**Product**
- A wireless data glove: a light passive exoskeleton for the right hand that measures how the hand moves.

**Who needs it**
- Demonstrators and hobby developers who control computers and home appliances by gesture. Each glove is made for one wearer.

**What it must do**
- Report one bend angle per finger, one for the thumb, and the hand's attitude. Angle error: 3° at most.
- Send by Wi-Fi, and reach appliances that take infrared commands.
- Run 4 hours on a charge; charge by USB.

**First wearer, mm (index, middle, ring, little)**
- Width at middle joints: 18, 18.5, 18, 14.5; at end joints: 16, 17, 16, 13.5.
- Depth behind middle joint: 16.5, 16.5, 16, 13.5.
- Knuckle to middle joint: 42, 45, 44, 34; on to end joint: 22, 27, 24.5, 25.
- Thumb: 20.5 wide at the end joint, 18 deep, 36 from knuckle to joint.
- Wrist axis: 90 behind the middle knuckle, at mid-depth of a 34 thick forearm.

**Freedom and loads**
- Bend from straight to 90° at middle joints, 60° at end joints and 70° at the thumb's end joint. Knuckles must allow a full fist.
- The hand rises 25° against the forearm.
- 20 N on any fingertip at either end of travel breaks nothing.
- A tug on a finger must not tear an electrical connection.

**Wearing**
- 170 g at most; at most 40 mm above the back of the hand.
- Worn on bare, sweating skin. Closing gaps leave 4 mm for a skin fold.

**Making and cost**
- 10 a year, from a one-person prototype workshop. No budget for moulds; assembly with hand tools.
- Materials and bought parts: €120 a glove, for a €400 price.
- The cell can be replaced without damage.

---

**What the hand asks for**

The glove has no motor to size. The wearer drives every axis, so my loads come from his fingers. The worst is 20 N on the middle fingertip. From the middle joint to the end of that finger's cover I expect 27 + 23 = 50 mm, which gives 1 N m at the hinge. Any stop near the joint sees that moment on a short lever.

The 3° error decides how I measure. A strip or string over the back of the joint is cheap, but it lies about 9 mm from the joint's axis, and 1 mm of slip reads as 1/9 rad, or 6°. So I put rigid shells on the bones and a hinge on the joint's own axis, with a rotary sensor on the hinge. Each finger gets three shells and the thumb two: nine hinges. The brief wants one angle per digit, so only five hinges carry sensors. Software takes a finger's end joint as half its middle joint. That saves four sensors and their leads, and it is wrong whenever the wearer bends the end joint alone.

**Knuckles without a hinge**

A knuckle bends and spreads, and it has flesh on both sides. A printed hinge there would need a linkage over the back of the hand for two axes, five times over. I let the wearer's knuckle be the bearing and hang each digit on a 2.5 mm silicone cord.

The cord must survive a fist. On the index finger it lies 12.6 mm above the knuckle's axis, so a 90° bend asks for about 12.6 × π/2 = 20 mm more. From the hand plate's edge to the shell's tie there are only about 15 mm, which would mean 130% stretch. I therefore let the cord slide in a lane under the hand case, with its knot some 36 mm further back. Over 51 mm the stretch is about 40%. The knots sit in pockets closed by domes in the case's floor, so that no sweat reaches the board through them.

Beside each sensor lead runs a 0.8 mm braided polyester cord, cut shorter than the wire loops. It hangs slack in a fist and takes a tug before the wires do.

**Two boxes instead of one**

With everything in one case on the hand, the cell would lie under the boards. The glove already stands about 33 mm over the skin, and cell, foam and tray add 5 + 1.4 + 1.6 = 8 mm. That makes 41 mm, over the limit. So the cell, charger and converter go into a wrist box on the heel of the hand, and the controller and its board go into the hand case, with the Wi-Fi board on its lid. The boxes stand 5 mm apart and are joined by two elastic cords, because the hand arches between them.

The box must not hit the forearm. Its rear lower edge has a 3 mm bevel, and its cuff stands on foam pads 9 mm thick. On 2 mm pads the cable tie round the box would stay 17.7 mm from the wrist axis, measured square to an arm at 25°, where the arm's half depth is 17 mm. The glove can shift more than those 0.7 mm on its straps. Squeezed by 30% under a tight strap, the thick pads keep 9 × 0.7 = 6.3 mm and hold the box 4.3 mm higher, which makes it 17.7 + 4.3 × cos 25° = 21.6 mm. With a square corner it would be 20.3 mm, too little for a 4 mm fold of skin.

**Shells, hinges and stops**

At ten gloves a year, each for another hand, fourteen moulded shells are out of the question. I print them in PETG in the workshop. PLA costs the same but softens near 60 °C, which a parked car can approach. Base shells print top down, on their flat tops; middle shells and caps print palm side down. Pivot bores are reamed afterwards. The hand plate and cuff print top down, so no support touches the skin's side.

At its rear hinge, a moving shell's bore is 0.5 mm wider than the joint; a base shell's is 1 mm wider. Foam pads 2 mm thick, squeezed by 30%, make the shells follow the finger at the sensed hinges.

The hinge has little room. At the index joint the wall is 10.7 − 9.25 = 1.45 mm. A screw head would stand into the finger, so the plain pivots are turned aluminium shoulder rivets. Each has a 0.35 mm head sunk in the ear, a 4.44 mm journal and a hollow end flared into the 2.2 mm cheek. Aluminium 5052 is soft enough to flare by hand over an anvil.

Just past straight, lugs on the moving shell meet horns on the shell behind, 7 to 9 mm from the axis. At a mean 8 mm, 1 N m puts 1000/8/2 = 62 N on each lug, and about as much on each pin. The lug's face is 2 × 1.5 mm, so it sees 21 MPa. The ear bears on 4.44 × 1 mm of journal, which is 14 MPa. PETG yields at about 45.

In a fist, heels under the cheeks meet spurs outside the walls, away from the skin. At a mean 9.25 mm each takes 1000/9.25/2 = 54 N at most, on 2.5 × 1.4 mm, or 15 MPa. The palm side is cut to a V that is still open at full bend.

**Reading the angle**

The sensor is a flat 10 kΩ potentiometer, 2.1 mm thick, with a 4 mm D hole. A magnetic encoder would avoid wear, but it needs a chip and a magnet at each joint. The potentiometer gives a voltage that the controller reads directly, and it suits the parts budget.

It must not carry the hinge. A brass pin is keyed into the moving shell. Its 6.95 mm journal runs in the sensor plate and takes the load; its flatted stem only turns the rotor. The stem's flat has 0.015 mm of play at a half width of 1.3 mm, about 0.7° each way when centred. That leaves 2.3° for the foam and the sensor, whose linearity of ±2% over 333° is 6.7° until it is corrected.

Index and middle carry their sensors toward the thumb, ring and little on the outer side. No gap between fingers then holds two sensors. Hoods and 45° ramps let neighbours slide past.

**Boards, power and leads**

Five angles and the cell's level need six analogue inputs. The Wi-Fi board has one, so an Arduino Nano reads them and passes the data on. An MPU-9250 module, which has a compass, gives the attitude. Bought modules on one plain board suit ten a year and the cost aim better than a board of my own with bare chips. A 5 mm infrared LED at the front of the case speaks to appliances.

The average draw is 0.75 W. A 3.7 V, 1 Ah pouch cell gives 3.7/0.75 = 4.9 h and weighs 18.5 g with its protection. A round 18650 cell of about 46 g would add 27.5 g. A 0.5 A resettable fuse comes before the switch.

Each sensor has four thin wires in two twisted pairs. They pass an eye on the shell, loop over the knuckle and enter through a rubber grommet that the lid clamps. Their plugs lift out upward once the lid is off.

**Putting it together**

I rivet each finger from tip to base, then press in the sensor pin, push on the potentiometer, swing the joint to centre it and tighten its two screws. The wrist box is filled and closed. The knotted cords go into the hand plate before the case covers them; then come the board, the wrist cords, the digits, the plugs and the lid. To change the cell I cut the loop of two ties round the box and undo the lid's screw and two tray screws. The cell is only pinched between foam pads, so it tips out.

**Check against the brief**

- Bend: met as drawn. Middle joints reach 92°, end joints 70°, the thumb 72°, and all reach straight. At the middle joints and the thumb that is only 2° to spare, and the end joints stop exactly at straight; to be measured on a print, and the stops corrected if they fall short.
- Full fist at the knuckles: to be tested. The cords pull harder toward the end, and a finger has its full sideways swing only if its neighbours give way.
- Wrist, 25°: to be tested in wear. On paper 21.6 − 17 = 4.6 mm is left on the middle line, room for a skin fold. How far a tight strap squeezes the tall pads or tips them over, and how far the glove shifts, have to be measured against that.
- Five bend angles: met, one sensor per digit. Attitude: tilt isn't shown to 3°. The accelerometer may be 0.06 g off as delivered, or 3.4°; that must be calibrated out, and the rest tested on a moving hand. The heading is to be tested. Without a compass it would drift, so I take the longer module that has one: 25.6 mm, where about 35 mm are free between a board screw and the socket for the Wi-Fi leads. Its error has to be tested beside the case's steel and currents.
- Angle error, 3°: not shown. Each sensor must be calibrated at several known angles, not just flat hand and fist; what error remains is to be tested.
- 20 N: to be tested. The contact faces hold; the weak spot is the ear's neck, which I estimate at 35 MPa against 45.
- Tug: to be tested. I estimate that a finger's cord is taut after 19 mm and its wires after 34.
- 4 hours: to be tested. The assumed average draw gives 4.9 h. Constant sending takes 5 V × 0.35 A = 1.75 W and would leave about 2 h; with the converter's losses it draws about 0.5 A from the cell, which is the limit of the fuse and the switch. So the controller's program sends in short bursts and keeps the mean draw at the cell under 3.7/4 = 0.92 W, which may delay a gesture a little.
- Mass: estimated at 56 (wrist) + 52 (hand) + 37 (digits) + 5 (wires) = 150 g, but only with part-hollow prints. Walls this thin come out nearly solid, and then the printed parts of wrist and hand are some 63 cm³ × 1.27 = 80 g, about 30 g more than I counted. That would miss the 170 g, so walls and floors must be thinned and the glove weighed before release.
- Height: met, about 33 mm over the hand, and 32 + 4.3 = 36.3 mm at the wrist box on its thick pads, or 32 + 7 = 39 mm before the strap squeezes them.
- Skin fold: missed between the two boxes. Their gap, above the skin, can close altogether if the hand arches back. Soft foam must fill it; how soft it has to be, and how far it hinders the arching hand, must be tried on a hand. The V on the palm side stays 4 mm or more open, except at its round root beside a sensed hinge. At 100° in the fingers and 80° in the thumb that root would narrow to about 3.3 mm and could pinch, even with its inner edges rounded, and a wider root alone would thin the ear's neck. So the sensed hinges stop 8° sooner than the V is cut for. Some 5 mm from the axis that opens the roots by 5 × 8 × π/180 = 0.7 mm, to about 4 mm, and spares the ears; the gap is to be measured on a print. On top, the slots over the end joints are 4 mm wide when a digit is straightened to its stop; the 2.6 mm that the hinge itself needs would be 1.4 mm short.
- Sweat: the closed pockets and domes are there for it, but the finger sensors lie open. They need covers, and their solder joints lacquer; neither is in the model yet. Then to be tested in wear.
- Wi-Fi and USB charging: met by the bought modules. Infrared range at 20 mA: to be tested.
- Cell replacement: met, at the price of two new ties.
- Cost: not costed, so the €120 isn't shown. Printing in-house, five sensors instead of nine, potentiometers and ready modules serve it; a priced parts list must settle it before release.
- No moulds, hand-tool assembly: met. The turned pins and the circuit boards can be ordered out.

The model that follows still lacks the foam between the boxes and the sensors' covers, and its walls and floors aren't thinned yet. I won't release it before all three are put right.

design.py (build123d, millimetres) builds the pieces and their assembly, and ends with product, the parts list, where each made piece names the folder of its shop programs. Part 1 of 3:

FILE: design.py
"""Wireless data glove for the right hand: printed finger shells on elastic tethers, five angle sensors, hand case and wrist box.

X runs toward the fingertips, Y toward the thumb, Z out of the back of the hand.
"""

import math
from collections import namedtuple

from build123d import *


# ---------------------------------------------------------------- digits
# at: the sensed hinge; yaw, pitch, roll: how the base shell lies; flex, curl: how far the sensed hinge and the end hinge are bent;
# side: +1 if the sensor is toward the thumb; half, tip_half: half widths over the inner ears; high: half height;
# base, skirt: the base shell's length on top and at its sides; middle, cap: lengths from the hinges; thin: how much the cap thins to its tip;
# window, slot: notches over the two joints; root: length of the end hinge's cheek on the sensor's side
# The glove is made to one wearer's hand. knuckle: from the sensed hinge back to his knuckle; joint, end_joint: breadths of his finger at the two hinges;
# deep: its depth over the first bone
Digit = namedtuple("Digit", "at yaw pitch roll flex curl side half tip_half high base skirt middle cap thin window slot root knuckle joint end_joint deep")
DIGITS = {
    "Index": Digit((90, 44.6, 20), 10, 4, -6, 17, 1, 1, 10.7, 9.8, 10, 32, 21.5, 22, 20, 2, 5.5, 4, 10.5, 42, 18, 16, 16.5),
    "Middle": Digit((99.5, 14.6, 23.5), 5, 3, -2, 17, 1, 1, 11, 10.2, 10, 36.5, 23, 27, 23, 2, 6, 4, 5, 45, 18.5, 17, 16.5),
    "Ring": Digit((97.5, -13.8, 21), 0, 4, 7, 11, 1, -1, 10.8, 10.2, 10, 38, 22, 24.5, 23, 2, 7, 4, 5, 44, 18, 16, 16),
    "Little": Digit((80.5, -42.6, 19), -4, 6, 9, 4, 2, -1, 10, 9.5, 9.5, 29, 21, 25, 23, 2, 7, 4, 5, 34, 14.5, 13.5, 13.5),
    "Thumb": Digit((32, 61.5, 19.5), 25, 0, -60, -9, 0, 1, 12, 12, 11.5, 33, 22, 0, 27.5, 4, 4, 0, 0, 36, 20.5, 20.5, 18),
}
FINGERS = ("Index", "Middle", "Ring", "Little")
FINGER_PLAY = 0.5  # a bore is so much wider than its joint, and nothing stands inside it
# over: travel past straight; bend: travel toward the palm; notch: the moving shell's half of the V on the palm side; stop: outer radius of a straight digit's stops;
# heel: inner radius of a fist's stops on the plain cheeks; neck: radius of the V's root at the inner ear; knee: the V's length from the hinge; band: from the hinge to the moving shell's palm band
Swing = namedtuple("Swing", "over bend notch stop heel neck knee band")
MIDDLE_SWING, END_SWING, THUMB_SWING = Swing(5, 92, 38, 9, 8, 3, 9, 11.5), Swing(0, 70, 48, 7, 6, 1.5, 7, 12), Swing(12, 72, 44, 8, 0, 3, 9, 12.5)
ROOT_SPARE = 8  # the V at a sensed hinge is cut for so many degrees more than its stops allow, which keeps its round root open for a fold of skin
SHELL_WALL = 1.6  # under a tie
BASE_STEP, BASE_RISE, SHELL_TAPER = 0.5, 1.4, 0.4  # how much wider and higher a base shell is than the shell that it carries; how much that one sinks to its front
BASE_FLAT, BASE_SOLE = 6, 5  # half widths of its flat top and of its band under the finger
BASE_EDGE_R, THUMB_EDGE_R, BORE_EDGE_R, THUMB_BORE_R = 3.5, 7, 2.5, 5
TAIL, TAIL_R = ((4.5, 7.2), (0, 2.2)), 4  # from the tip, half width
TAIL_RAKE = 2.2  # how far the side walls' rear edges lean back
TAIL_TIE, TAIL_NOTCH = 6.5, 2.2  # from the tail's tip
THUMB_TIE = (-17, 0)  # x, z on the side wall
EAR_R, EAR_GAP, CHEEK_T, CHEEK_BREAK = 4.8, 0.3, 2.2, 0.8
SENSOR_EAR = 0.7  # what the ear and its arm stand out on the sensor's side
EAR_ROOT, EAR_RAMP, ROOT_DEPTH = 5, 2.5, 2.6
LEDGE_Z = 5.2  # top of the arms beside a window
# A straight digit's stops: lugs on the moving shell, horns on the shell behind it. 20 N on the middle fingertip is 1 N m, and 62 N on each stop and each pin
STOP_BAND, STOP_RELIEF = 2, 0.4
LUG_T, LUG_TOP, HORN_TOP, HORN_L = 1.5, 1.2, 2, 7.5
# A fist's stops lie outside the walls, 3 mm or more from the finger: a heel under each cheek meets a spur on the moving shell, with 54 N at most
HEEL_BAND, SENSOR_HEEL, SPUR_T, SPUR_FLAT, SPUR_SLANT, SPUR_ROOT = 2.5, 11, 1.6, 3.5, 1.4, 5
# There the walls and the palm bands still stand further apart than a double fold of skin, and their inner edges are round
SKIN_GAP, SKIN_EDGE_R, PALM_CORNER_R = 5, 0.5, 2
PALM_EDGE, SHELL_BAND_END = 3.3, 5.5  # height of a band's square end; from the end hinge back to the middle shell's band
ARM_L = 13
FULLNESS = 2.5  # of a shell's section: 2 is an ellipse
CAP_DOME, CAP_TAPER, CAP_STEP, CAP_LIFT, CAP_ROW = 8, 0.6, 0.8, 0.8, 2.5
DOME_STEPS = ((0, 1), (0.35, 0.96), (0.62, 0.85), (0.82, 0.68), (0.94, 0.46), (1, 0.18))  # share of the dome's depth, share of its width
FAR = 40  # beyond any shell

# pivots
# A plain pivot is a shoulder rivet. Its head lies sunk in the inner ear, which runs on its journal; its shoulder and its flared end clamp the cheek
PIN_BORE, PIN_PLAY, PIN_SEAT, PIN_END_PLAY = 4.5, 0.06, 1, 0.1  # seat: the ear's thickness under the head
PIN_HEAD, HEAD_PLAY, PIN_CHAMFER = (5.7, 0.35), 0.2, 0.3
SHANK_BORE, SHANK_PLAY, PIN_SINK, PIN_HOLLOW, FLARE_WALL = 3, 0.04, 4.2, (2.2, 1), 0.4
# The sensor pin's key has two flats. Its shoulder and its rolled flange clamp the ear
KEY_BORE, KEY_FLATS, KEY_L, KEY_PRESS = 5.5, 4, 1.8, 0.02
KEY_FLANGE, KEY_HOLLOW, DRILL_POINT = (6, 0.3), (3.2, 0.2), 118
JOURNAL_BORE, JOURNAL_PLAY, JOURNAL_END_PLAY = 7, 0.05, 0.2
ROTOR_BORE, ROTOR_FLAT, ROTOR_PLAY = 4, 1.5, 0.03  # Murata SV01A's D hole: 4 mm, 3.5 across the flat
KEY_TURN = 45  # of the flats on a straight finger: the whole swing stays on the sensor's track

# sensors
PLATE_X, PLATE_HALF, PLATE_T, PLATE_R = (-15.6, 8.7), 7.2, 2.8, 3
HOOD_X, HOOD_OUT = (-10, -2), 1.5  # a ramp over the sensors that face the thumb
CARRIER_X, CARRIER_HALF, CARRIER_T, CARRIER_R, CARRIER_PLAY = (-14.4, 7.5), 6, 0.8, 1.8, 0.2
# The sensor centres itself on its pin, and two screws then clamp its carrier to the pocket's floor
CARRIER_SHAFT_HOLE, CARRIER_SCREWS, CARRIER_SCREW_HOLE, CARRIER_PILOT_DEPTH = 4.6, ((-10.6, 3.7), (-10.6, -3.7)), 1.9, 3.8
CARRIER_PAD_X, CARRIER_PADS, CARRIER_PAD_HOLE = -13.3, (2.1, 0.7, -0.7, -2.1), 0.6  # supply, ground, wiper, return
SOLDER_ROOM = (2, 5.8, 0.6)  # under those pads
WIRE_WAY = 6
POT_X, POT_W, POT_T, POT_ROTOR_D, POT_WIPER = (-6.5, 5.5), 11, 2.1, 6, (9, 0.7)  # Murata SV01A
POT_LEGS = ((-7.2, 2.5), (-7.2, 0), (-7.2, -2.5), (6.1, 0))
EYE_L, EYE_OUT, EYE_HOLE, EYE_WALL, EYE_LEG, EYE_ROOT = 2.4, 2.7, (1.5, 4.4), 0.8, 1.5, 1.3  # the loop that holds a sensor's wires
SLEEVE_BORE, SLEEVE_PLAY, SLEEVE_L = (0.9, 3.7), 0.1, 4  # its lining bonds it to the four wires, and it is glued into the loop
LIMIT_EYE, LIMIT_EYE_WALL = (1.7, 3.8), 1.2  # the hole for the limit cord in that loop: from the shell's side, and over its axis

# ---------------------------------------------------------------- hand plate and wrist cuff
# top: height of the flat; flat: its half width; r: radius of the wings; strap_x, strap_w: middle and width of the strap; slots: y of its inner and outer slots
Arch = namedtuple("Arch", "top flat r strap_x strap_w slots")
HAND_ARCH, CUFF_ARCH = Arch(40, 12, 70, 24.5, 15, (29.5, 34.5)), Arch(41, 12, 50, -22.5, 15, (25.5, 31))
SADDLE_T, SADDLE_R, SADDLE_BOSS_D = 3, 3, 5.5
HAND_PLATE = ((5, 40.2), (15.5, 40.2), (20, 37.8), (52, 38), (56, 20), (56.5, 3), (55, -10), (51, -24), (48, -34), (44.5, -44.5), (15.3, -44.5), (15.3, -36), (9.7, -27), (5, -15))
# The wearer's wrist lies at x = -35, under the rear of the box and 90 mm behind his middle knuckle. Cuff and strap sit on the heel of the hand, ahead of that joint;
CUFF_REAR, CUFF_HOLLOW = -33.5, (-28, 12, 21)  # the hollow's x, and its half widths at its floor and at its mouth
BOX_BEVEL, BOX_GUSSET = 3, 1
CUFF = ((CUFF_REAR, 39), (-16, 39), (-9, 40), (-2, 40), (-0.5, 12), (-0.5, -22), (7.3, -33), (10, -43), (5.5, -47), (-3, -47.5), (-10.5, -44), (-16, -35.5), (CUFF_REAR, -35.5),
        (CUFF_REAR, -CUFF_HOLLOW[2]), (CUFF_HOLLOW[0], -CUFF_HOLLOW[1]), CUFF_HOLLOW[:2], (CUFF_REAR, CUFF_HOLLOW[2]))
LOBES, LOBE_R, NOSE_R = ((53.5, -15), (51, -23.5)), 3.4, 2.9  # where the ring finger's two cords leave, each under a round nose of the case
STRAP_T, STRAP_SLOT, STRAP_LAP, STRAP_BULGE, STRAP_END_Y = 1, 2, 0.9, 5, 7
SKIN_PAD, PAD_R = (24, 9, 2), 2
CUFF_PAD_T = 9  # the glove is drawn loose: worn, these pads lift the cuff, so that the box clears the forearm
CUFF_PADS, HAND_PADS = ((-15, -7.7), (-15, 5.3)), [(x, y) for x in (17.5, 42) for y in (-3.5, 7)]  # clear of the ties' grooves
FINGER_PAD, PAD_SQUEEZE, PAD_EDGE, ROOF_DROP = (4.5, 7, 2), 0.3, 1, 1  # foam at both ends of each sensed shell, which the finger squeezes by 30%

# tethers
CORD_D, CORD_HOLE, CORD_BEND, KNOT_D = 2.5, 2.7, 2.5, 6.4  # an overhand knot takes ten diameters of cord
LASH_W, LASH_H, CORD_TAIL = 2.3, 1.4, 3.5  # on a shell, a tie squeezes the cord to less than the 2 mm that it thins to in a fist, and so much of it stands out beyond
CORD_RISE, CORD_GRIP = 1.2, 0.2  # of a cord's middle over the face that it lies on; what it is drawn into its tie
# Each digit's cord slides in a lane between the hand plate and the case, from its knot to the plate's edge, so that a fist stretches it by 40%, and the thumb's by 60%
LANES = {"Index": ((23.5, 13), (37, 26), (52, 34)), "Middle": ((11, 2), (56, 9.5)), "Ring": ((11.5, -16.3), (57.2, -15)),
         "Little": ((18.5, -22.5), (35, -26), (46.5, -38)), "Thumb": ((14, 13.5), (14, 28), (14, 40.5))}
LANE_D, LANE_SINK, LANE_BRIDGE = 2.9, 0.3, (5.3, 2.5, 2.8)  # the bridge over the little finger's lane: diameter, length, and from the lane's end
# Each knot lies in a blind pocket, part in the hand plate and part under a closed dome in the case's floor: no sweat gets through
KNOT_POCKET, POCKET_CHAMFER, POCKET_SKIN = (8, 6.6), 1.8, 0.8
# A braided limit cord beside each sensor's lead is slack in a fist, and comes taut before the wires do when a finger's shells are pulled
# Each: its knot's pocket in the hand plate, the mouth of its tunnel, and the places that its slack runs through
LIMIT_D, LIMIT_HOLE, LIMIT_KNOT, LIMIT_POCKET, LIMIT_SINK = 0.8, 1.2, 2.2, (3, 2.3), 1.2
LIMITS = {"Index": ((43, 34.6), (46.4, 38), ((50, 45, 43), (63, 51, 39))),
          "Middle": ((51, 20.5), (55.9, 20.5), ((62, 19, 45), (72, 20, 48))),
          "Ring": ((49.5, -23.5), (54.4, -23.5), ((59, -19, 45), (72, -24, 42))),
          "Little": ((39.5, -40.5), (45.8, -40.5), ((51, -48, 32), (55, -58, 40))),
          "Thumb": ((9.7, 32), (10, 40.2), ((4, 47, 38), (-1, 62, 30), (1, 64, 15)))}
# The cords between cuff and hand plate slide through what lies between their ends. Each place: a tight lashing, a loose tie or a printed eye, its saddle, x, y
WRIST_LINKS = {"Outer": (("lashing", CUFF_ARCH, 6, -41.5), ("tie", HAND_ARCH, 18.5, -40), ("eye", HAND_ARCH, 32, -41)),
               "Inner": (("eye", CUFF_ARCH, -25, 36.3), ("tie", CUFF_ARCH, -5.5, 36.8), ("eye", HAND_ARCH, 6.7, 35.8))}
CORD_EYE = (2.5, 5.5, 3.9)
# Cuff and hand plate both ride on the hand, so their link only gives as the hand arches. Its ranges, in degrees, are those of the loose glove:
# backward, and sideways while it is straight, the hand case meets the wrist box
LINK_AT, LINK_BEND, LINK_SIDE, TWIST_RANGE = (2, 0, 20), (-6, 45), (-15, 15), (-3, 3)
# The wearer's knuckles, in degrees
KNUCKLE_BEND, KNUCKLE_SPREAD, NEIGHBOUR_DROP, THUMB_DROP, THUMB_SPREAD = 90, 20, 30, 55, (-10, 30)

# cable ties
TIE_W, TIE_T, TIE_HEAD, TIE_PLAY, SLIM_TIE_W = 2.5, 1, (5, 4.7, 3.6), 0.5, 1.8

# ---------------------------------------------------------------- hand case
CASE = ((3, 33), (24, 33), (50, 31), (55, 19), (55, 0), (48.5, -27.5), (43.5, -29), (43.5, -44), (21, -44), (21, -31), (3, -31))
CASE_H, CASE_WALL, CASE_R, FLOOR_T, LID_T = 17, 1.6, 2.5, 2, 2
LIP_W, LIP_H, LIP_PLAY, EDGE_BREAK = 1, 1.4, 0.25, 0.4
LEDGE_X, LEDGE_OUT, LEDGE_DROP = (5.5, 15.3), 1.4, 0.8  # a ledge under the lid, on the little finger's side
TAB_OUT, TAB_DROP, TAB_PLAY = 2.7, 4, 0.2
CASE_TAB_X = (13, 22)
CASE_SLOTS = ((40.5, 26.6, 15, 2.2), (35.5, -40, 11, 2))  # x, y, length, width: for the Wi-Fi leads, and over the controller's socket
CASE_TIE_Y, CASE_TIE_HEAD_X = -10, 24
CASE_SCREWS = ((13, -27.2), (8.2, 26.5), (47.5, 26.3))
BOARD_SCREWS, BOSS_D, BOSS_H = ((9, -23.5), (18.5, 26.5), (48.5, 3.5)), 5, 5.6
SCREW_D, SUNK_L, SCREW_PILOT, SCREW_CLEAR, SINK_D, PILOT_DEPTH = 2, 6, 1.6, 2.2, 3.8, 5
SMALL_SCREW_D, SMALL_SCREW_L, BOARD_SCREW_L, SMALL_PILOT, SMALL_CLEAR, BOARD_PILOT_DEPTH = 1.6, 4, 5, 1.25, 1.8, 4.2
BOARD_T, BOARD_PLAY = 1.6, 0.4
BOARD_Z = HAND_ARCH.top + BOSS_H
BOARD_TOP = BOARD_Z + BOARD_T
CASE_TOP = HAND_ARCH.top + CASE_H + LID_T
PITCH, HEADER_H, HEADER_PIN, HEADER_HOLE, HEADER_TOP, MODULE_T = 2.54, 2.5, 0.64, 1, 3, 1.6
PIN_TAIL = 1  # all pins are cropped to this under the board
NANO_AT, NANO, NANO_ROWS, NANO_PINS = (32.25, -20.2), (17.8, 43.2), 6 * PITCH, 15  # Arduino Nano
NANO_BARE = 3  # its headers come loose: the ICSP header is left off, and so are the unused pins D13, 3V3 and AREF under the lamp
NANO_USB, USB_OVERHANG, USB_NOTCH = (7.7, 9.2, 4), 1.7, (12, 7.5)  # USB mini-B
IMU_AT, IMU, IMU_ROW, IMU_PINS = (13.6, -4.5), (15.6, 25.6), 6.5, 10  # GY-9250
LAMP_Y, LAMP_Z, LAMP_D, LAMP_L, LAMP_RIM = -34.5, 53, 5, 8.6, (5.8, 1)
LAMP_LEGS, LEG_W, LEG_SLEEVE = 2.2, 0.5, (1.3, 3)  # cropped, and sleeved over their solder joints
# JST SH top-entry sockets, whose plugs lift out when the lid is off: x, y, heading, ways
SOCKET_PLACES = {"Index": (46.3, 20.3, -90, 4), "Middle": (45.5, 12, 180, 4), "Ring": (45, -5, 90, 4), "Little": (44.7, -14, 90, 4), "Thumb": (9.5, 23, -90, 4),
                 "Level": (16.5, 19.5, -90, 2), "Radio": (24, 15, -90, 4), "Lamp": (37, 10, 90, 2)}
SH_PITCH, SH_DEPTH, SH_H, SH_PLUG_IN, SH_PLUG_OUT, SH_EAR = 1, 4.25, 2.9, 3, 2, 0.5
# Each lead comes in through a rubber grommet, in an open notch of the rim where the lid clamps it: wall of the case, distance along it
ENTRIES = {"Index": (2, 4), "Middle": (3, 4.8), "Ring": (4, 14), "Little": (4, 22), "Thumb": (0, 4.5), "Level": (0, 8.8)}
ENTRY_Z, LEAD_GROMMET, GROMMET_SQUEEZE = 54.6, (3.4, 1.9, 4.4), 0.3  # its waist, bore and rims
POWER_AT, PH_PITCH, PH_BODY, PH_PINS, PH_PLUG_IN, PH_PLUG_OUT, PH_WIRE_Z = (15.6, -35), 2, (7.6, 5.9, 4.8), 6.25, 5, 1.8, 2.5  # JST PH
TONGUE_W, PH_HOLE, PLUG_GRIP = 6.6, 0.75, 0.04

# Wi-Fi board: D1 mini with its ESP-12 module
WIFI_AT, WIFI, WIFI_T, WIFI_ROWS, WIFI_PINS, WIFI_FIRST_PIN = (43.5, 10.8), (34.2, 25.6), 1, 9 * PITCH, 8, -9.8
WIFI_PAD, WIFI_PAD_X = (20, 18, 3), -5
ESP, ESP_SHIELD, ESP_SHIELD_X = (24, 16, 0.8), (15, 12.2, 2.4), -1.8
WIFI_LAND, WIFI_LANDS = (1.6, 3), ((15.5, 9.8), (13, 4), (13, -5))  # solder spots at its front
WIFI_TIE_X = 41.3
WIFI_Z = CASE_TOP + WIFI_PAD[2]

# ---------------------------------------------------------------- wrist box
BOX_AT, BOX, BOX_WALL, BOX_R = (-21.5, 0), (39, 74, 21), 2, 1.5
BOX_TOP = CUFF_ARCH.top + BOX[2] + LID_T
BOX_TAB_X, BOX_TIE_Y, BOX_LID_SCREW = (-20, -9.5), -1.2, (-14, -34.3)
BOX_SCREWS = ((-11, 30.5), (-11, -30.5))
TRAY_POSTS, TRAY_T = ((-6, 32), (-37, -32), (-6, -32), (-37, 32)), 1.6  # the first two take screws
CELL, CELL_BOARD, CELL_TAPE_T, CELL_PLAY = (34, 52, 5), 4, 1, 0.5
CHARGER_AT, CHARGER, CHARGER_USB, CHARGE_PORT = (-27, 21), (17, 26, 1.2), (7.5, 5.5, 2.6), (12, 9)  # USB micro-B, whose plugs are up to 10.6 x 8.5
BOOSTER_AT, BOOSTER = (-11.5, -9), (11, 22, 1.2)
FUSE_AT, FUSE, FUSE_LEGS = (-12.8, 13), (7.4, 3), (5.1, 6.5)
RESISTOR_AT, RESISTOR = (-6.3, 9), (2.2, 6)  # in its sleeve
SWITCH_AT, SWITCH_SLOT, SWITCH_EARS, SWITCH_DROP = (-33.5, -6.3), (6, 10.6), 15, 1.6  # SS12F15
SWITCH_BODY, SWITCH_PLATE, SWITCH_LEVER, SWITCH_TRAVEL, SWITCH_TAGS = (5.7, 10.6, 5), (5.7, 19.5, 0.5), (3, 3, 5), 3, (3, 2.5)
CELL_PLUG_AT = (-23.5, -20)  # JST PH, three ways, in line
EYELET_X, EYELET_Z, EYELET_D, EYELET_BORE, EYELET_RIM = -29.5, 55.5, 3.4, 2.8, 5
LEAD_SLEEVE, SLEEVE_OUT, SLEEVE_RUN, SLEEVE_BEND = (2.7, 2.1), 4, (8.5, 0, -8), 3.2  # over the 5 V pair, through the eyelet
GROMMET_D = 2.2
LEVEL_HOLE, GROMMET_RIM, GROMMET_BORE = (-7.5, 57, 2.4), (4, 0.8), 0.8  # x, z, diameter: the cell-level wire's way through the end wall
WING_TIE = ((7.6, -34), (-8.5, -45))  # its ends on the cuff's outer wing

LOW = (Align.CENTER, Align.CENTER, Align.MIN)
HIGH = (Align.CENTER, Align.CENTER, Align.MAX)


# ================================================================ outlines
def polar(r, angle):
    return r * math.cos(math.radians(angle)), r * math.sin(math.radians(angle))


def side_plane(y=0.0):
    """A sketch plane with x and z as its axes, at y."""
    return Plane.XZ.offset(-y)


def rounded_outline(points, radius, inset=0.0, plane=Plane.XY):
    with BuildSketch(plane) as outline:
        Polygon(*points[::-1], align=None)
        fillet(outline.vertices(), radius)
        if inset:
            offset(amount=-inset)
    return outline.sketch


def oval(x, half, high, z=0.0):
    """A finger's section at x; its seam lies on the palm side."""
    with BuildSketch(Plane((x, 0, z), (0, 0, -1), (1, 0, 0))) as section:
        full = lambda c: math.copysign(abs(c) ** (2 / FULLNESS), c)
        with BuildLine():
            Spline(*[(high * full(u), half * full(v)) for u, v in (polar(1, 22.5 * k) for k in range(16))], periodic=True)
        make_face()
    return section.sketch


def side_wall(d):
    """What the wearer's joint leaves of the shell's width, at the sensed hinge."""
    return d.half - (d.joint + FINGER_PLAY) / 2


def tip_wall(d):
    return d.tip_half - (d.end_joint + FINGER_PLAY) / 2


def base_roof(d):
    """From the finger's axis to the pads' seats, over and under the first bone."""
    return d.deep / 2 + FINGER_PAD[2] * (1 - PAD_SQUEEZE)


def second_roof(d):
    """To the pads' flat seat in the shell that turns the sensor."""
    return d.high - side_wall(d) - ROOF_DROP


def base_section(d):
    """Flat top, sloping shoulders, upright sides and a flat band under the finger."""
    half, high = d.half + BASE_STEP, d.high + BASE_RISE
    right = [(BASE_FLAT, high), (half, high - half + BASE_FLAT), (half, half - BASE_SOLE - high), (BASE_SOLE, -high)]
    return rounded_outline(right + [(-y, z) for y, z in right[::-1]], BASE_EDGE_R if d.middle else THUMB_EDGE_R, plane=Plane.YZ)


def base_bore(d):
    """On the sensor's side it is no wider than the joint's, which leaves the carrier's screws their depth."""
    roof, slope = base_roof(d), d.high + BASE_RISE - side_wall(d) * math.sqrt(2)

    def flank(way):
        half = d.half - side_wall(d) + (0 if way == d.side else BASE_STEP)
        return [(way * y, z) for y, z in ((BASE_FLAT + slope - roof, roof), (half, BASE_FLAT + slope - half), (half, half - BASE_SOLE - slope), (BASE_SOLE + slope - roof, -roof))]

    with BuildPart() as bore:
        extrude(rounded_outline(flank(1) + flank(-1)[::-1], BORE_EDGE_R if d.middle else THUMB_BORE_R, plane=Plane.YZ), d.base, dir=(-1, 0, 0))
    return bore.part


def roofed_bore(sections, roof):
    with BuildPart() as bore:
        loft(sections)
        with Locations((0, 0, roof)):
            Box(4 * FAR, FAR, FAR, align=LOW, mode=Mode.SUBTRACT)
    return bore.part


def palm_edge(angle, knee, band, high, way=1, hinge=0.0):
    """A shell's edge on the palm side. Out to knee it runs half the skin's gap short of the V's middle line, which lies at angle under the finger's axis; then down to its band's square end."""
    (u, v), (du, dv) = polar(knee, -angle), polar(SKIN_GAP / 2, 90 - angle)
    points = ((SKIN_GAP / 2 / math.sin(math.radians(angle)), 0), (u + du, v + dv), (band, PALM_EDGE - high), (band, -FAR))
    return [(hinge + way * x, z) for x, z in points]


def corners(sketch, points):
    return [sketch.vertices().sort_by_distance((x, z, 0))[0] for x, z in points]


def moving_profile(swing, rear, window, front):
    """Side view of a shell that turns on an inner ear: the ear, the window over the joint, its rear edge on the palm side, then the points in front."""
    with BuildSketch(Plane.XZ) as profile:
        Polygon(*rear, *front, (window, FAR), (window, LEDGE_Z), (STOP_RELIEF, LEDGE_Z), (STOP_RELIEF, 0), align=None)
        fillet(corners(profile, [(window, LEDGE_Z)]), 0.7 * window)
        fillet(corners(profile, [(x, z) for x, z in (*rear, *front) if -FAR < z < 0]), PALM_CORNER_R)
        Circle(EAR_R)
        fillet(corners(profile, rear[:1]), swing.neck)
    return profile.sketch


def skin_edges(shell, bore, *palm_edges):
    """The edges in which a shell's bore meets its V."""
    lines = [Wire.make_polygon([(x, 0, z) for x, z in points], close=False) for points in palm_edges]
    on_v = lambda p: p.Z < 0 and min(line.distance_to((p.X, 0, p.Z)) for line in lines) < SKIN_EDGE_R
    return [edge for edge in shell.edges() if all(on_v(edge @ t) for t in (0.1, 0.5, 0.9)) and bore.distance_to(edge @ 0.5) < 0.01]


def arm_length(swing, way, side):
    return ARM_L if way == side else swing.stop - 1


def stop_lugs(swing, half, side):
    """They bear on the horns of the shell behind when the digit is straight, and run out along the arms."""
    with BuildPart() as lugs:
        for way in (1, -1):
            foot, band, low = arm_length(swing, way, side), swing.stop - STOP_BAND, EAR_R - 1
            with BuildSketch(side_plane(way * half)):
                Polygon((STOP_RELIEF, low), (foot, low), (foot, LEDGE_Z), (LUG_TOP, swing.stop), (0, swing.stop), (0, band), (STOP_RELIEF, band - STOP_RELIEF), align=None)
            extrude(amount=LUG_T, dir=(0, -way, 0))
    return lugs.part


def stop_horns(swing, x):
    """Side view of the raised front corners of a shell whose hinge lies at x."""
    with BuildSketch(Plane.XZ) as horns:
        Polygon((x, 0), (x, swing.stop), (x - HORN_TOP, swing.stop), (x - HORN_L, EAR_R - 1), (x - HORN_L, 0), align=None)
    return horns.sketch


def swing_of(d):
    return MIDDLE_SWING if d.middle else THUMB_SWING


def d_section(diameter, flat, plane=Plane.XY):
    """A circle with a flat that looks along the plane's -x."""
    with BuildSketch(plane) as section:
        Circle(diameter / 2)
        with Locations((-flat, 0)):
            Rectangle(diameter, 2 * diameter, align=(Align.MAX, Align.CENTER), mode=Mode.SUBTRACT)
    return section.sketch


def key_section(grow=0.0, plane=Plane.XY):
    with BuildSketch(plane) as section:
        Circle(KEY_BORE / 2 + grow)
        Rectangle(KEY_FLATS + 2 * grow, 2 * KEY_BORE, mode=Mode.INTERSECT)
    return section.sketch


def ear_face(half, way, side):
    """From a digit's middle to the outer face of an inner ear."""
    return half + (SENSOR_EAR if way == side else 0)


def plate_face(d):
    """From a digit's middle to the outer face of its sensor plate and carrier."""
    return d.half + SENSOR_EAR + EAR_GAP + PLATE_T


def cheek_place(x, way, half):
    """The outer face of a plain cheek, on its hinge's axis; z points outward."""
    return Pos(x, way * (half + EAR_GAP + CHEEK_T), 0) * Rot(-90 * way, 0, 0)


def heel(swing, radius):
    """Side view of a fist's stop. At full bend its face lies on the line that bounds the moving shell's half of the V."""
    with BuildSketch() as stop:
        Rectangle(radius + HEEL_BAND, EAR_R, rotation=-swing.notch - swing.bend, align=(Align.MIN, Align.MAX))
    return stop.sketch


def plain_cheek(swing, x, way, half):
    """The broken edge lets it slide past the next finger."""
    with BuildPart() as cheek:
        with BuildSketch(side_plane(way * (half + EAR_GAP))):
            with Locations((x, 0)):
                Circle(EAR_R)
                if swing.heel:
                    add(heel(swing, swing.heel))
        extrude(amount=CHEEK_T, dir=(0, way, 0))
        chamfer(cheek.faces().sort_by(Axis((0, 0, 0), (0, way, 0)))[-1].edges(), CHEEK_BREAK)
    return cheek.part


def spurs(swing, half, side, depth=0.0):
    """They meet the heels in a fist, and run out at a slant, so that the next finger slides over them; depth: how far their roots reach toward the wall.
    The thumb has one only, on its sensor's side."""
    along = lambda angle: Vector(1, 0, 0).rotate(Axis.Y, angle)
    with BuildPart() as stops:
        for way in (1, -1):
            radius, under = SENSOR_HEEL if way == side else swing.heel, ear_face(half, way, side) + EAR_GAP
            if radius:
                with BuildSketch(Plane(along(swing.notch) * radius, along(swing.notch - 90), along(swing.notch) * -way)):
                    Polygon((0, under - depth), (SPUR_FLAT + SPUR_SLANT * (SPUR_T + depth), under - depth), (SPUR_FLAT, under + SPUR_T), (0, under + SPUR_T), align=None)
                extrude(amount=HEEL_BAND, dir=along(swing.notch))
    return stops.part


def cheek_root(length):
    """Ramps at 45 degrees from the wall up to a plain cheek's face, z = 0: the next finger's sensor is eased aside, and finds no step to land on."""
    with BuildPart() as root:
        for depth, grow in ((0, 0), (ROOT_DEPTH, ROOT_DEPTH), (2 * ROOT_DEPTH, ROOT_DEPTH)):
            with BuildSketch(Plane.XY.offset(-depth)):
                Rectangle(length + grow, 2 * (EAR_R - CHEEK_BREAK + grow), align=(Align.MAX, Align.CENTER))
        loft(ruled=True)
    return root.part


def pin_seat():
    """The countersunk bore in a plain cheek."""
    with BuildPart() as seat:
        Cone(SHANK_BORE / 2, PIN_SINK / 2, (PIN_SINK - SHANK_BORE) / 2, align=HIGH)
        Cylinder(SHANK_BORE / 2, CHEEK_T + EAR_GAP, align=HIGH)
    return seat.part


def plate_outline(plane=Plane.XY):
    with BuildSketch(plane) as outline:
        with Locations((sum(PLATE_X) / 2, 0)):
            RectangleRounded(PLATE_X[1] - PLATE_X[0], 2 * PLATE_HALF, PLATE_R)
    return outline.sketch


def carrier_outline(grow=0.0, plane=Plane.XY):
    with BuildSketch(plane) as outline:
        with Locations((sum(CARRIER_X) / 2, 0)):
            RectangleRounded(CARRIER_X[1] - CARRIER_X[0] + 2 * grow, 2 * (CARRIER_HALF + grow), CARRIER_R + grow)
    return outline.sketch


# ================================================================ finger shells
def base_shell(d):
    """Origin on the sensed hinge."""
    swing, s = swing_of(d), d.side
    half, high, cheek = d.half + BASE_STEP, d.high + BASE_RISE, plate_face(d) - PLATE_T
    cut = swing.bend + ROOT_SPARE
    run, rise = polar(1, cut)  # the band ends the skin's gap behind the underside of the bent shell
    palm = palm_edge(180 - swing.notch - cut, SENSOR_HEEL, d.high * rise - swing.band * run + SKIN_GAP, high, -1)
    bore = base_bore(d)
    with BuildPart() as shell:
        extrude(base_section(d), d.base, dir=(-1, 0, 0))
        with BuildSketch():  # the pointed tail
            edge = [(0, FAR), (-d.skirt, FAR), (-d.skirt, half), *((x - d.base, y) for x, y in (TAIL if d.middle else TAIL[1:]))]
            Polygon(*edge, *((x, -y) for x, y in edge[::-1]), align=None)
            fillet(vertices().filter_by_position(Axis.X, -d.base - 1, -d.skirt - 1), TAIL_R if d.middle else TAIL_R / 2)
        extrude(amount=FAR, both=True, mode=Mode.INTERSECT)
        extrude(stop_horns(swing, 0), half, both=True)
        extrude(plate_outline(side_plane(s * cheek)), 2 * ROOT_DEPTH, dir=(0, -s, 0))  # root of the sensor plate
        with Locations(cheek_place(0, -s, d.half)):
            add(cheek_root(EAR_ROOT))
        if s > 0 and d.middle:
            with BuildSketch(Plane.YZ.offset(HOOD_X[0])):  # hood over the sensor
                face, eave = cheek + PLATE_T, CARRIER_HALF + 2 * CARRIER_PLAY
                Polygon((BASE_FLAT, eave), (face + HOOD_OUT, eave), (face + HOOD_OUT, eave + 0.6), (face - 1, swing.stop + 0.4), (BASE_FLAT, swing.stop + 0.4), align=None)
            extrude(amount=HOOD_X[1] - HOOD_X[0])
        add(bore, mode=Mode.SUBTRACT)
        with BuildSketch(Plane.XZ) as profile:  # front edge, V on the palm side, and no band under the tail
            shoulder = high - half + BASE_FLAT
            Polygon((0, 0), polar(FAR, 90 + swing.over), (-d.base, FAR), (-d.base, shoulder), (-d.skirt - TAIL_RAKE, shoulder), (-d.skirt, 0), (-d.skirt, -FAR), *palm[::-1], align=None)
            fillet(corners(profile, palm[1:3]), PALM_CORNER_R)
        extrude(amount=FAR, both=True, mode=Mode.INTERSECT)
        fillet(skin_edges(shell, bore, palm), SKIN_EDGE_R)
        with Locations((0, s * cheek, 0)):  # room for the ears
            Cylinder(EAR_R + EAR_GAP, cheek + d.half + EAR_GAP, rotation=(90 * s, 0, 0), align=LOW, mode=Mode.SUBTRACT)
        add(plain_cheek(swing, 0, -s, d.half))
        with Locations(cheek_place(0, -s, d.half)):
            add(pin_seat(), mode=Mode.SUBTRACT)
        with BuildSketch(side_plane(s * cheek)):  # sensor plate
            add(plate_outline())
            add(heel(swing, SENSOR_HEEL))
        extrude(amount=PLATE_T, dir=(0, s, 0))
        floor = plate_face(d) - CARRIER_T
        extrude(carrier_outline(CARRIER_PLAY, side_plane(s * floor)), CARRIER_T, dir=(0, s, 0), mode=Mode.SUBTRACT)
        with BuildSketch(side_plane(s * floor)):  # room for the solder joints
            with Locations((CARRIER_PAD_X, 0)):
                RectangleRounded(*SOLDER_ROOM)
        extrude(amount=SOLDER_ROOM[2], dir=(0, -s, 0), mode=Mode.SUBTRACT)
        with BuildSketch(side_plane(s * floor)):  # the wires' way out of the pocket
            with Locations((PLATE_X[0], 0)):
                Rectangle(2 * PLATE_R, WIRE_WAY)
        extrude(amount=CARRIER_T, dir=(0, s, 0), mode=Mode.SUBTRACT)
        with Locations(outward(Location(), s, floor)):
            Cylinder(JOURNAL_BORE / 2, PLATE_T - CARRIER_T, align=HIGH, mode=Mode.SUBTRACT)
            Cone(JOURNAL_BORE / 2, JOURNAL_BORE / 2 + PIN_CHAMFER, PIN_CHAMFER, align=HIGH, mode=Mode.SUBTRACT)
            with Locations(*CARRIER_SCREWS):  # blind, so that the screws' points never meet the skin
                Cylinder(SMALL_PILOT / 2, CARRIER_PILOT_DEPTH, align=HIGH, mode=Mode.SUBTRACT)
        with BuildSketch(Plane.YZ.offset(-d.skirt)):  # eye for the wires and the limit cord
            proud, low, top = EYE_OUT + EYE_HOLE[0] / 2 + EYE_WALL, -EYE_HOLE[1] / 2 - EYE_LEG, LIMIT_EYE[1] + LIMIT_HOLE / 2 + LIMIT_EYE_WALL
            with Locations((s * (half + (proud - EYE_ROOT) / 2), (low + top) / 2)):
                RectangleRounded(proud + EYE_ROOT, top - low, EYE_LEG)
            with Locations((s * (half + EYE_OUT), 0)):
                RectangleRounded(*EYE_HOLE, 0.4, mode=Mode.SUBTRACT)
            with Locations((s * (half + LIMIT_EYE[0]), LIMIT_EYE[1])):
                Circle(LIMIT_HOLE / 2, mode=Mode.SUBTRACT)
        extrude(amount=EYE_L)
        extrude(lashing_slots(tether_seat(d), LASH_W), 1.5 * SHELL_WALL, both=True, mode=Mode.SUBTRACT)
        with Locations(tether_seat(d) * Pos(0, 0, -SHELL_WALL)):  # sinks the tie into a thick wall
            Box(TIE_W + TIE_PLAY, LASH_W + 2 * TIE_T + TIE_PLAY / 2, SHELL_WALL, align=HIGH, mode=Mode.SUBTRACT)
        if d.middle:
            with BuildSketch(Plane.XY.offset(high)):  # the tether's way in
                with Locations((-d.base, 0)):
                    SlotOverall(2 * TAIL_NOTCH, CORD_HOLE)
            extrude(amount=-2 * SHELL_WALL, mode=Mode.SUBTRACT)
    return shell.part


def outward(frame, way, y):
    """A place on a hinge axis, y from the middle; z points out of the finger and x along it."""
    return frame * Pos(0, way * y, 0) * Rot(-90 * way, 0, 0)


def lashing_slots(seat, opening):
    """Two slots for the tie that goes over a tether; the tether runs along x."""
    with BuildSketch(Plane(seat)) as slots:
        with GridLocations(0, opening + TIE_T, 1, 2):
            Rectangle(TIE_W + TIE_PLAY, TIE_T + TIE_PLAY / 2)
    return slots.sketch


def tether_seat(d):
    """Where the tether is lashed to a base shell; z points outward."""
    if d.middle:
        return Pos(TAIL_TIE - d.base, 0, d.high + BASE_RISE)
    return Pos(THUMB_TIE[0], -d.half - BASE_STEP, THUMB_TIE[1]) * Rot(90, 0, 0)


def arms(swing, half, side):
    """Plan of the flat inner ears; the one on the sensor's side is the longer and the thicker."""
    with BuildSketch(Plane.XY.offset(-LEDGE_Z)) as plan:
        edge = lambda way: [(-EAR_R - 0.5, way * ear_face(half, way, side)), (arm_length(swing, way, side), way * ear_face(half, way, side)),
                            (arm_length(swing, way, side) + EAR_RAMP, way * 0.82 * half)]
        Polygon(*edge(-1), *edge(1)[::-1], align=None)
    return plan.sketch


def inner_ear_holes(half, side):
    """A keyhole with its lead-in on the sensor's side, a running bore on a plain side; each is counterbored from inside, for the pin's flange or head."""
    with BuildPart() as holes:
        for way in (1, -1):
            face = ear_face(half, way, side)
            if way == side:
                key = lambda grow, y: key_section(grow, Plane(Rot(0, KEY_TURN, 0) * side_plane(way * y).location))
                extrude(key(0, 0), face, dir=(0, way, 0))
                loft([key(0, face - PIN_CHAMFER), key(PIN_CHAMFER, face)])
            else:
                with BuildSketch(side_plane()):
                    Circle(PIN_BORE / 2)
                extrude(amount=face, dir=(0, way, 0))
            head, seat = (KEY_FLANGE[0], KEY_L) if way == side else (PIN_HEAD[0], PIN_SEAT)
            with BuildSketch(side_plane()):
                Circle((head + HEAD_PLAY) / 2)
            extrude(amount=face - seat, dir=(0, way, 0))
    return holes.part


def middle_shell(d):
    """Origin on the sensed hinge; the end hinge lies at x = d.middle."""
    rows = ((-EAR_R - 1, d.half - 0.1, d.high), (d.middle + 1, d.tip_half + BASE_STEP, d.high - SHELL_TAPER))
    walls = (side_wall(d) - 0.1, tip_wall(d))
    bore = roofed_bore([oval(x, half - wall, high - wall) for (x, half, high), wall in zip(rows, walls)], second_roof(d))
    rear = palm_edge(MIDDLE_SWING.notch, MIDDLE_SWING.knee, MIDDLE_SWING.band, d.high)
    front = palm_edge(180 - END_SWING.notch - END_SWING.bend, EAR_R, SHELL_BAND_END, d.high, -1, d.middle)
    with BuildPart() as shell:
        loft([oval(*row) for row in rows])
        extrude(arms(MIDDLE_SWING, d.half, d.side), 2 * LEDGE_Z)
        for way in (1, -1):
            with Locations(cheek_place(d.middle, way, d.tip_half)):
                add(cheek_root(d.root if way == d.side else EAR_ROOT))
        extrude(stop_horns(END_SWING, d.middle), d.tip_half + EAR_GAP / 2, both=True)
        add(spurs(MIDDLE_SWING, d.half, d.side, SPUR_ROOT))
        add(bore, mode=Mode.SUBTRACT)
        extrude(moving_profile(MIDDLE_SWING, rear, d.window, [*front[::-1], (d.middle, 0), (d.middle, FAR)]), FAR, both=True, mode=Mode.INTERSECT)
        fillet(skin_edges(shell, bore, rear, front), SKIN_EDGE_R)
        with Locations((d.middle, 0, 0)):
            Cylinder(EAR_R + EAR_GAP, 2 * (d.tip_half + EAR_GAP), rotation=(90, 0, 0), mode=Mode.SUBTRACT)
        for way in (1, -1):
            add(plain_cheek(END_SWING, d.middle, way, d.tip_half))
            with Locations(cheek_place(d.middle, way, d.tip_half)):
                add(pin_seat(), mode=Mode.SUBTRACT)
        add(stop_lugs(MIDDLE_SWING, d.half, d.side))
        add(spurs(MIDDLE_SWING, d.half, d.side))
        add(inner_ear_holes(d.half, d.side), mode=Mode.SUBTRACT)
    return shell.part


def thimble(d, inset=0.0):
    """Sections of a cap, at even steps along its skin: the nail side runs straight, the pad side rises to a round tip."""
    half, high = d.tip_half - 0.1 - inset, d.high - (CAP_STEP if d.middle else 0) - inset
    start, neck = -EAR_R - 1 - inset, d.cap - CAP_DOME
    count = round((neck - start) / CAP_ROW)
    rows = [(start + (neck - start) * k / count, 1) for k in range(count)] + [(neck + (CAP_DOME - inset) * t, f) for t, f in DOME_STEPS]
    thin = lambda x: d.thin * (max(x, 0) / d.cap) ** 1.5
    return [oval(x, (half - CAP_TAPER * x / d.cap) * f, (high - thin(x)) * f, CAP_LIFT * thin(x)) for x, f in rows]


def tip_cap(d):
    """Origin on its hinge. The thumb's cap turns the sensor itself."""
    swing, side, window = (END_SWING, 0, d.slot) if d.middle else (THUMB_SWING, d.side, d.window)
    bore = roofed_bore(thimble(d, tip_wall(d) - 0.1), FAR if d.middle else second_roof(d))
    rear = palm_edge(swing.notch, swing.knee, swing.band, d.high - CAP_STEP)
    with BuildPart() as cap:
        loft(thimble(d))
        extrude(arms(swing, d.tip_half, side), 2 * LEDGE_Z)
        add(spurs(swing, d.tip_half, side, SPUR_ROOT))
        add(bore, mode=Mode.SUBTRACT)
        extrude(moving_profile(swing, rear, window, [(FAR, -FAR), (FAR, FAR)]), FAR, both=True, mode=Mode.INTERSECT)
        fillet(skin_edges(cap, bore, rear), SKIN_EDGE_R)
        add(stop_lugs(swing, d.tip_half, 0))
        add(spurs(swing, d.tip_half, side))
        add(inner_ear_holes(d.tip_half, side), mode=Mode.SUBTRACT)
    return cap.part


def make_index_base():
    return base_shell(DIGITS["Index"])


def make_middle_base():
    return base_shell(DIGITS["Middle"])


def make_ring_base():
    return base_shell(DIGITS["Ring"])


def make_little_base():
    return base_shell(DIGITS["Little"])


def make_thumb_base():
    return base_shell(DIGITS["Thumb"])


def make_index_shell():
    return middle_shell(DIGITS["Index"])


def make_middle_shell():
    return middle_shell(DIGITS["Middle"])


def make_ring_shell():
    return middle_shell(DIGITS["Ring"])


def make_little_shell():
    return middle_shell(DIGITS["Little"])


def make_index_cap():
    return tip_cap(DIGITS["Index"])


def make_middle_cap():
    return tip_cap(DIGITS["Middle"])


def make_ring_cap():
    return tip_cap(DIGITS["Ring"])


def make_little_cap():
    return tip_cap(DIGITS["Little"])


def make_thumb_cap():
    return tip_cap(DIGITS["Thumb"])


# ================================================================ pivots and sensors
PIN_L = CHEEK_T + EAR_GAP + PIN_SEAT + PIN_END_PLAY + PIN_HEAD[1]
JOURNAL_L = EAR_GAP + PLATE_T - CARRIER_T - JOURNAL_END_PLAY
SENSOR_PIN_TOP = EAR_GAP + PLATE_T + POT_T


def make_pivot_pin():
    """A shoulder rivet, as set: it comes from inside the shell, and its hollow end is flared into the cheek's countersink, flush at z = 0."""
    head, journal, shank, hollow, flare = (d / 2 for d in (PIN_HEAD[0], PIN_BORE - PIN_PLAY, SHANK_BORE - SHANK_PLAY, PIN_HOLLOW[0], PIN_SINK))
    with BuildPart() as pin:
        with BuildSketch(Plane.XZ):
            Polygon((0, -PIN_L), (head, -PIN_L), (head, PIN_HEAD[1] - PIN_L), (journal, PIN_HEAD[1] - PIN_L), (journal, -CHEEK_T), (shank, -CHEEK_T), (shank, shank - flare),
                    (flare, 0), (flare - FLARE_WALL, 0), (hollow, hollow + FLARE_WALL - flare), (hollow, -PIN_HOLLOW[1]), (0, -PIN_HOLLOW[1]), align=None)
        revolve(axis=Axis.Z)
    return pin.part


def make_sensor_pin():
    """Its key is pressed into the moving shell, up to the shoulder at z = 0, and its hollow end is rolled over inside the ear. Its round journal runs in the sensor plate.
    Its stem only turns the sensor."""
    with BuildPart() as pin:
        extrude(d_section(ROTOR_BORE - ROTOR_PLAY, ROTOR_FLAT - ROTOR_PLAY / 2), SENSOR_PIN_TOP)
        chamfer(pin.faces().sort_by(Axis.Z)[-1].edges(), PIN_CHAMFER)
        Cylinder((JOURNAL_BORE - JOURNAL_PLAY) / 2, JOURNAL_L, align=LOW)
        extrude(key_section(KEY_PRESS / 2), -KEY_L)
        with Locations((0, 0, -KEY_L)):
            Cylinder(KEY_FLANGE[0] / 2, KEY_FLANGE[1], align=HIGH)
        with Locations((0, 0, KEY_HOLLOW[1] - KEY_L)):
            Cylinder(KEY_HOLLOW[0] / 2, KEY_L, align=HIGH, mode=Mode.SUBTRACT)
            Cone(KEY_HOLLOW[0] / 2, 0, KEY_HOLLOW[0] / 2 / math.tan(math.radians(DRILL_POINT / 2)), align=LOW, mode=Mode.SUBTRACT)
    return pin.part


def make_sensor_carrier():
    with BuildPart() as board:
        extrude(carrier_outline(), CARRIER_T)
        Hole(CARRIER_SHAFT_HOLE / 2)
        with Locations(*CARRIER_SCREWS):
            Hole(CARRIER_SCREW_HOLE / 2)
        with Locations(*[(CARRIER_PAD_X, y) for y in CARRIER_PADS]):
            Hole(CARRIER_PAD_HOLE / 2)
    return board.part


def make_potentiometer():
    """Murata SV01A: 11 x 12 x 2.1."""
    with BuildPart() as body:
        with Locations((sum(POT_X) / 2, 0)):
            Box(POT_X[1] - POT_X[0], POT_W, POT_T, align=LOW)
        chamfer(body.edges().filter_by(Axis.Z).group_by(Axis.X)[-1], 2.5)
        Hole(POT_ROTOR_D / 2 + 0.05)
        with Locations((0, 0, POT_T / 2)):
            Cylinder(POT_WIPER[0] / 2 + 0.05, POT_WIPER[1] + 0.1, mode=Mode.SUBTRACT)
        with Locations(*POT_LEGS):
            Box(1.4, 0.8, 0.3, align=LOW)
    return body.part


def make_potentiometer_rotor():
    with BuildPart() as rotor:
        Cylinder(POT_ROTOR_D / 2, POT_T, align=LOW)
        with Locations((0, 0, POT_T / 2)):
            Cylinder(POT_WIPER[0] / 2, POT_WIPER[1])
        extrude(d_section(ROTOR_BORE, ROTOR_FLAT), POT_T, mode=Mode.SUBTRACT)
    return rotor.part


def make_wire_sleeve():
    """Its front end is flush with the loop's."""
    with BuildPart() as sleeve:
        with BuildSketch(Plane.YZ.offset(EYE_L)):
            RectangleRounded(EYE_HOLE[0] - SLEEVE_PLAY, EYE_HOLE[1] - SLEEVE_PLAY, 0.5)
            RectangleRounded(*SLEEVE_BORE, 0.3, mode=Mode.SUBTRACT)
        extrude(amount=-SLEEVE_L)
    return sleeve.part


def make_finger_pad():
    return pad(*FINGER_PAD)


def pad(length, width, thickness):
    with BuildPart() as foam:
        with BuildSketch():
            RectangleRounded(length, width, PAD_R)
        extrude(amount=thickness)
    return foam.part

# ================================================================ hand plate, cuff, straps and tethers
def on_arch(arch, x, y):
    """A place on top of a saddle; z is square to it."""
    slope = math.asin(max(abs(y) - arch.flat, 0) / arch.r)
    return Pos(x, y, arch.top - arch.r * (1 - math.cos(slope))) * Rot(-math.copysign(math.degrees(slope), y), 0, 0)


def arch_z(arch, y):
    return on_arch(arch, 0, y).position.Z


def wrist_links(arch, kind):
    return [on_arch(arch, x, y) for links in WRIST_LINKS.values() for what, saddle_arch, x, y in links if (what, saddle_arch) == (kind, arch)]


def saddle(arch, outline, screws, tie_y, tie_w, lobes=()):
    """A plate that is flat along its middle and curves down to both sides."""
    with BuildPart() as plate:
        with BuildSketch(Plane.YZ):
            with Locations((0, arch.top - arch.r)):
                SlotCenterToCenter(2 * arch.flat, 2 * arch.r)
                SlotCenterToCenter(2 * arch.flat, 2 * (arch.r - SADDLE_T), mode=Mode.SUBTRACT)
        extrude(amount=2 * FAR, both=True)
        with BuildSketch():
            add(rounded_outline(outline, SADDLE_R))
            for lobe in lobes:
                with Locations(lobe):
                    SlotCenterPoint((-LOBE_R, 0), (0, 0), 2 * LOBE_R)
        extrude(amount=arch.top, mode=Mode.INTERSECT)
        for x, y in screws:  # bosses up to the level of the flat
            with Locations((x, y, arch.top)):
                Cylinder(SADDLE_BOSS_D / 2, arch.top - arch_z(arch, y) + SADDLE_T / 2, align=HIGH)
                Hole(SCREW_PILOT / 2)
        for kind, opening in (("tie", CORD_HOLE), ("lashing", LASH_W)):
            for seat in wrist_links(arch, kind):
                extrude(lashing_slots(seat, opening), 1.5 * SADDLE_T, both=True, mode=Mode.SUBTRACT)
        for seat in wrist_links(arch, "eye"):
            with BuildSketch(Plane(seat * Plane.YZ.location)):
                with Locations((0, CORD_EYE[2])):
                    RectangleRounded(CORD_EYE[1], CORD_EYE[2] + SADDLE_T - 1, 1.8, align=(Align.CENTER, Align.MAX))
                with Locations((0, CORD_HOLE / 2)):
                    Circle(CORD_HOLE / 2 + 0.05, mode=Mode.SUBTRACT)
            extrude(amount=CORD_EYE[0] / 2, both=True)
        with BuildSketch():
            with Locations(*[(arch.strap_x, way * y) for y in arch.slots for way in (1, -1)]):
                RectangleRounded(arch.strap_w + 1, STRAP_SLOT, 0.4)
        extrude(amount=arch.top, mode=Mode.SUBTRACT)
        with Locations((0, tie_y, arch.top - SADDLE_T + TIE_T)):  # groove for the tie that holds the lid
            Box(4 * FAR, tie_w + TIE_PLAY, SADDLE_T, align=HIGH, mode=Mode.SUBTRACT)
    return plate.part


def lane_points(name):
    return [spot(on_arch(HAND_ARCH, *at), z=-LANE_SINK) for at in LANES[name]]


def pocket_floor(name):
    return Vector(*LANES[name][0], HAND_ARCH.top - SADDLE_T + POCKET_SKIN)


def lane(name):
    """What the hand plate and the case's floor leave free for a digit's cord and its knot."""
    points = lane_points(name)
    with BuildPart() as way:
        add(rod([*points[:-1], points[-1] + (points[-1] - points[-2]).normalized() * LOBE_R], LANE_D, CORD_BEND))
        with Locations(pocket_floor(name)):
            Cylinder(KNOT_POCKET[0] / 2, KNOT_POCKET[1], align=LOW)
        chamfer(way.faces().sort_by(Axis.Z)[-1].edges(), POCKET_CHAMFER)
    return way.part


def limit_tunnel(name):
    """The middle of a limit cord's pocket in the hand plate, and the mouth of its tunnel."""
    return [spot(on_arch(HAND_ARCH, *at), z=-LIMIT_SINK) for at in LIMITS[name][:2]]


def make_hand_plate():
    bend, end = lane_points("Little")[-2:]
    with BuildPart() as plate:
        add(saddle(HAND_ARCH, HAND_PLATE, CASE_SCREWS, CASE_TIE_Y, SLIM_TIE_W, LOBES))
        with Locations(Plane(end, z_dir=bend - end).offset(LANE_BRIDGE[2])):  # there the case lies too high to keep the cord in its lane
            Cylinder(LANE_BRIDGE[0] / 2, LANE_BRIDGE[1])
        for name in DIGITS:
            add(lane(name), mode=Mode.SUBTRACT)
            pocket, mouth = limit_tunnel(name)
            add(rod([pocket, mouth + (mouth - pocket).normalized() * LIMIT_HOLE], LIMIT_HOLE, 0), mode=Mode.SUBTRACT)
            with Locations(on_arch(HAND_ARCH, *LIMITS[name][0])):
                Cylinder(LIMIT_POCKET[0] / 2, 2 * LIMIT_POCKET[1], mode=Mode.SUBTRACT)
    return plate.part


def make_wrist_cuff():
    with BuildPart() as cuff:
        add(saddle(CUFF_ARCH, CUFF, BOX_SCREWS, BOX_TIE_Y, TIE_W))
        with Locations((BOX_AT[0] + BOX[0] / 2, BOX_TIE_Y, CUFF_ARCH.top)):  # lets the tie hug the box
            Box(FAR, TIE_W + TIE_PLAY, 2 * SADDLE_T, align=(Align.MIN, Align.CENTER, Align.CENTER), mode=Mode.SUBTRACT)
    return cuff.part


def make_skin_pad():
    return pad(*SKIN_PAD)


def make_cuff_pad():
    return pad(*SKIN_PAD[:2], CUFF_PAD_T)


def strap(arch, round_r):
    """A loop under the hand. Each end comes up the inner slot, goes over the bar and down the outer slot, and closes on the OUTSIDE of the loop,
    where the other hand peels it off and pulls it tight."""
    inner, outer = arch.slots
    crown = arch_z(arch, inner + STRAP_SLOT / 2) + STRAP_T / 2
    under, side, low = arch_z(arch, outer) - SADDLE_T - STRAP_T, outer - STRAP_LAP, STRAP_T / 2
    with BuildPart() as band:
        with BuildSketch(Plane.YZ):
            with BuildLine():
                FilletPolyline((-side, under - STRAP_BULGE - 2), (-side, low + STRAP_LAP), (side, low + STRAP_LAP), (side, under - STRAP_BULGE - 2), radius=round_r - STRAP_LAP)
            trace(line_width=STRAP_T)
            for way in (1, -1):
                with BuildLine():
                    FilletPolyline((way * side, under - STRAP_BULGE - 2), (way * side, under - STRAP_BULGE), (way * inner, under), (way * inner, crown),
                                   (way * outer, crown), (way * outer, under), radius=STRAP_T)
                trace(line_width=STRAP_T)
                with BuildLine():
                    FilletPolyline((way * outer, under), (way * outer, low), (way * STRAP_END_Y, low), radius=round_r)
                trace(line_width=STRAP_T)
        extrude(amount=arch.strap_w / 2, both=True)
    return band.part


def make_palm_strap():
    return strap(HAND_ARCH, 15)


def make_wrist_strap():
    return strap(CUFF_ARCH, 17)


def digit_frames(d):
    """Where a digit's shells stand, from the base to the cap."""
    base = Pos(*d.at) * Rot(0, 0, d.yaw) * Rot(0, d.pitch, 0) * Rot(d.roll, 0, 0)
    second = base * Rot(0, d.flex, 0)
    return (base, second, second * Pos(d.middle, 0, 0) * Rot(0, d.curl, 0)) if d.middle else (base, second)


def spot(place, x=0.0, y=0.0, z=0.0):
    return (place * Pos(x, y, z)).position


def rod(points, diameter, bend):
    with BuildPart() as swept:
        with BuildLine() as path:
            FilletPolyline(*points, radius=bend) if len(points) > 2 else Line(*points)
        with BuildSketch(Plane(points[0], z_dir=points[1] - points[0])):
            Circle(diameter / 2)
        sweep(path=path.wire())
    return swept.part


def cord(points, knots, lashing=None):
    """Drawn as fitted: flattened under a tight tie, which still presses on it."""
    with BuildPart() as tether:
        add(rod(points, CORD_D, CORD_BEND))
        if lashing:
            with Locations(lashing * Pos(0, 0, LASH_H + CORD_GRIP)):
                Box(TIE_W + 3 * TIE_PLAY, 2 * CORD_D, CORD_D, align=LOW, mode=Mode.SUBTRACT)
        with Locations(*knots):
            Sphere(KNOT_D / 2)
    return tether.part


def run_in(d):
    """How far a tether lies along its base shell before the tie."""
    return TAIL_TIE - TAIL_NOTCH if d.middle else d.skirt + THUMB_TIE[0] - 1


def digit_tether(name):
    """From its knot, which bears on its pocket's front wall, along its lane, over the plate's edge and onto the base shell."""
    d, lane_line = DIGITS[name], lane_points(name)
    seat, ahead = digit_frames(d)[0] * tether_seat(d), (Vector(*LANES[name][1]) - Vector(*LANES[name][0])).normalized()
    knot = pocket_floor(name) + ahead * (KNOT_POCKET[0] - KNOT_D) / 2 + Vector(0, 0, KNOT_POCKET[1] / 2)
    return cord([*lane_line, spot(seat, -run_in(d), 0, CORD_RISE), spot(seat, CORD_TAIL, 0, CORD_RISE)], [knot], seat)


def wrist_tether(name):
    """Each end is lashed tight, or knotted behind an eye whose opening it can't pass."""
    lashed = WRIST_LINKS[name][0][0] == "lashing"
    first, middle, last = (on_arch(arch, x, y) for kind, arch, x, y in WRIST_LINKS[name])
    back, clear = (CORD_EYE[0] + KNOT_D) / 2, TIE_W
    runs = ((first, -CORD_TAIL), (first, clear), (middle, -clear), (middle, clear), (last, -clear), (last, CORD_TAIL))
    knots = [spot(seat, x, 0, KNOT_D / 2) for seat, x in ((first, -back), (last, back))]
    return cord([spot(seat, x, 0, CORD_RISE + 0.1) for seat, x in runs], knots[1:] if lashed else knots, first if lashed else None)


def limit_eye(d):
    """The rear mouth of the limit cord's hole in a base shell; x runs along the hole."""
    return Pos(-d.skirt, d.side * (d.half + BASE_STEP + LIMIT_EYE[0]), LIMIT_EYE[1])
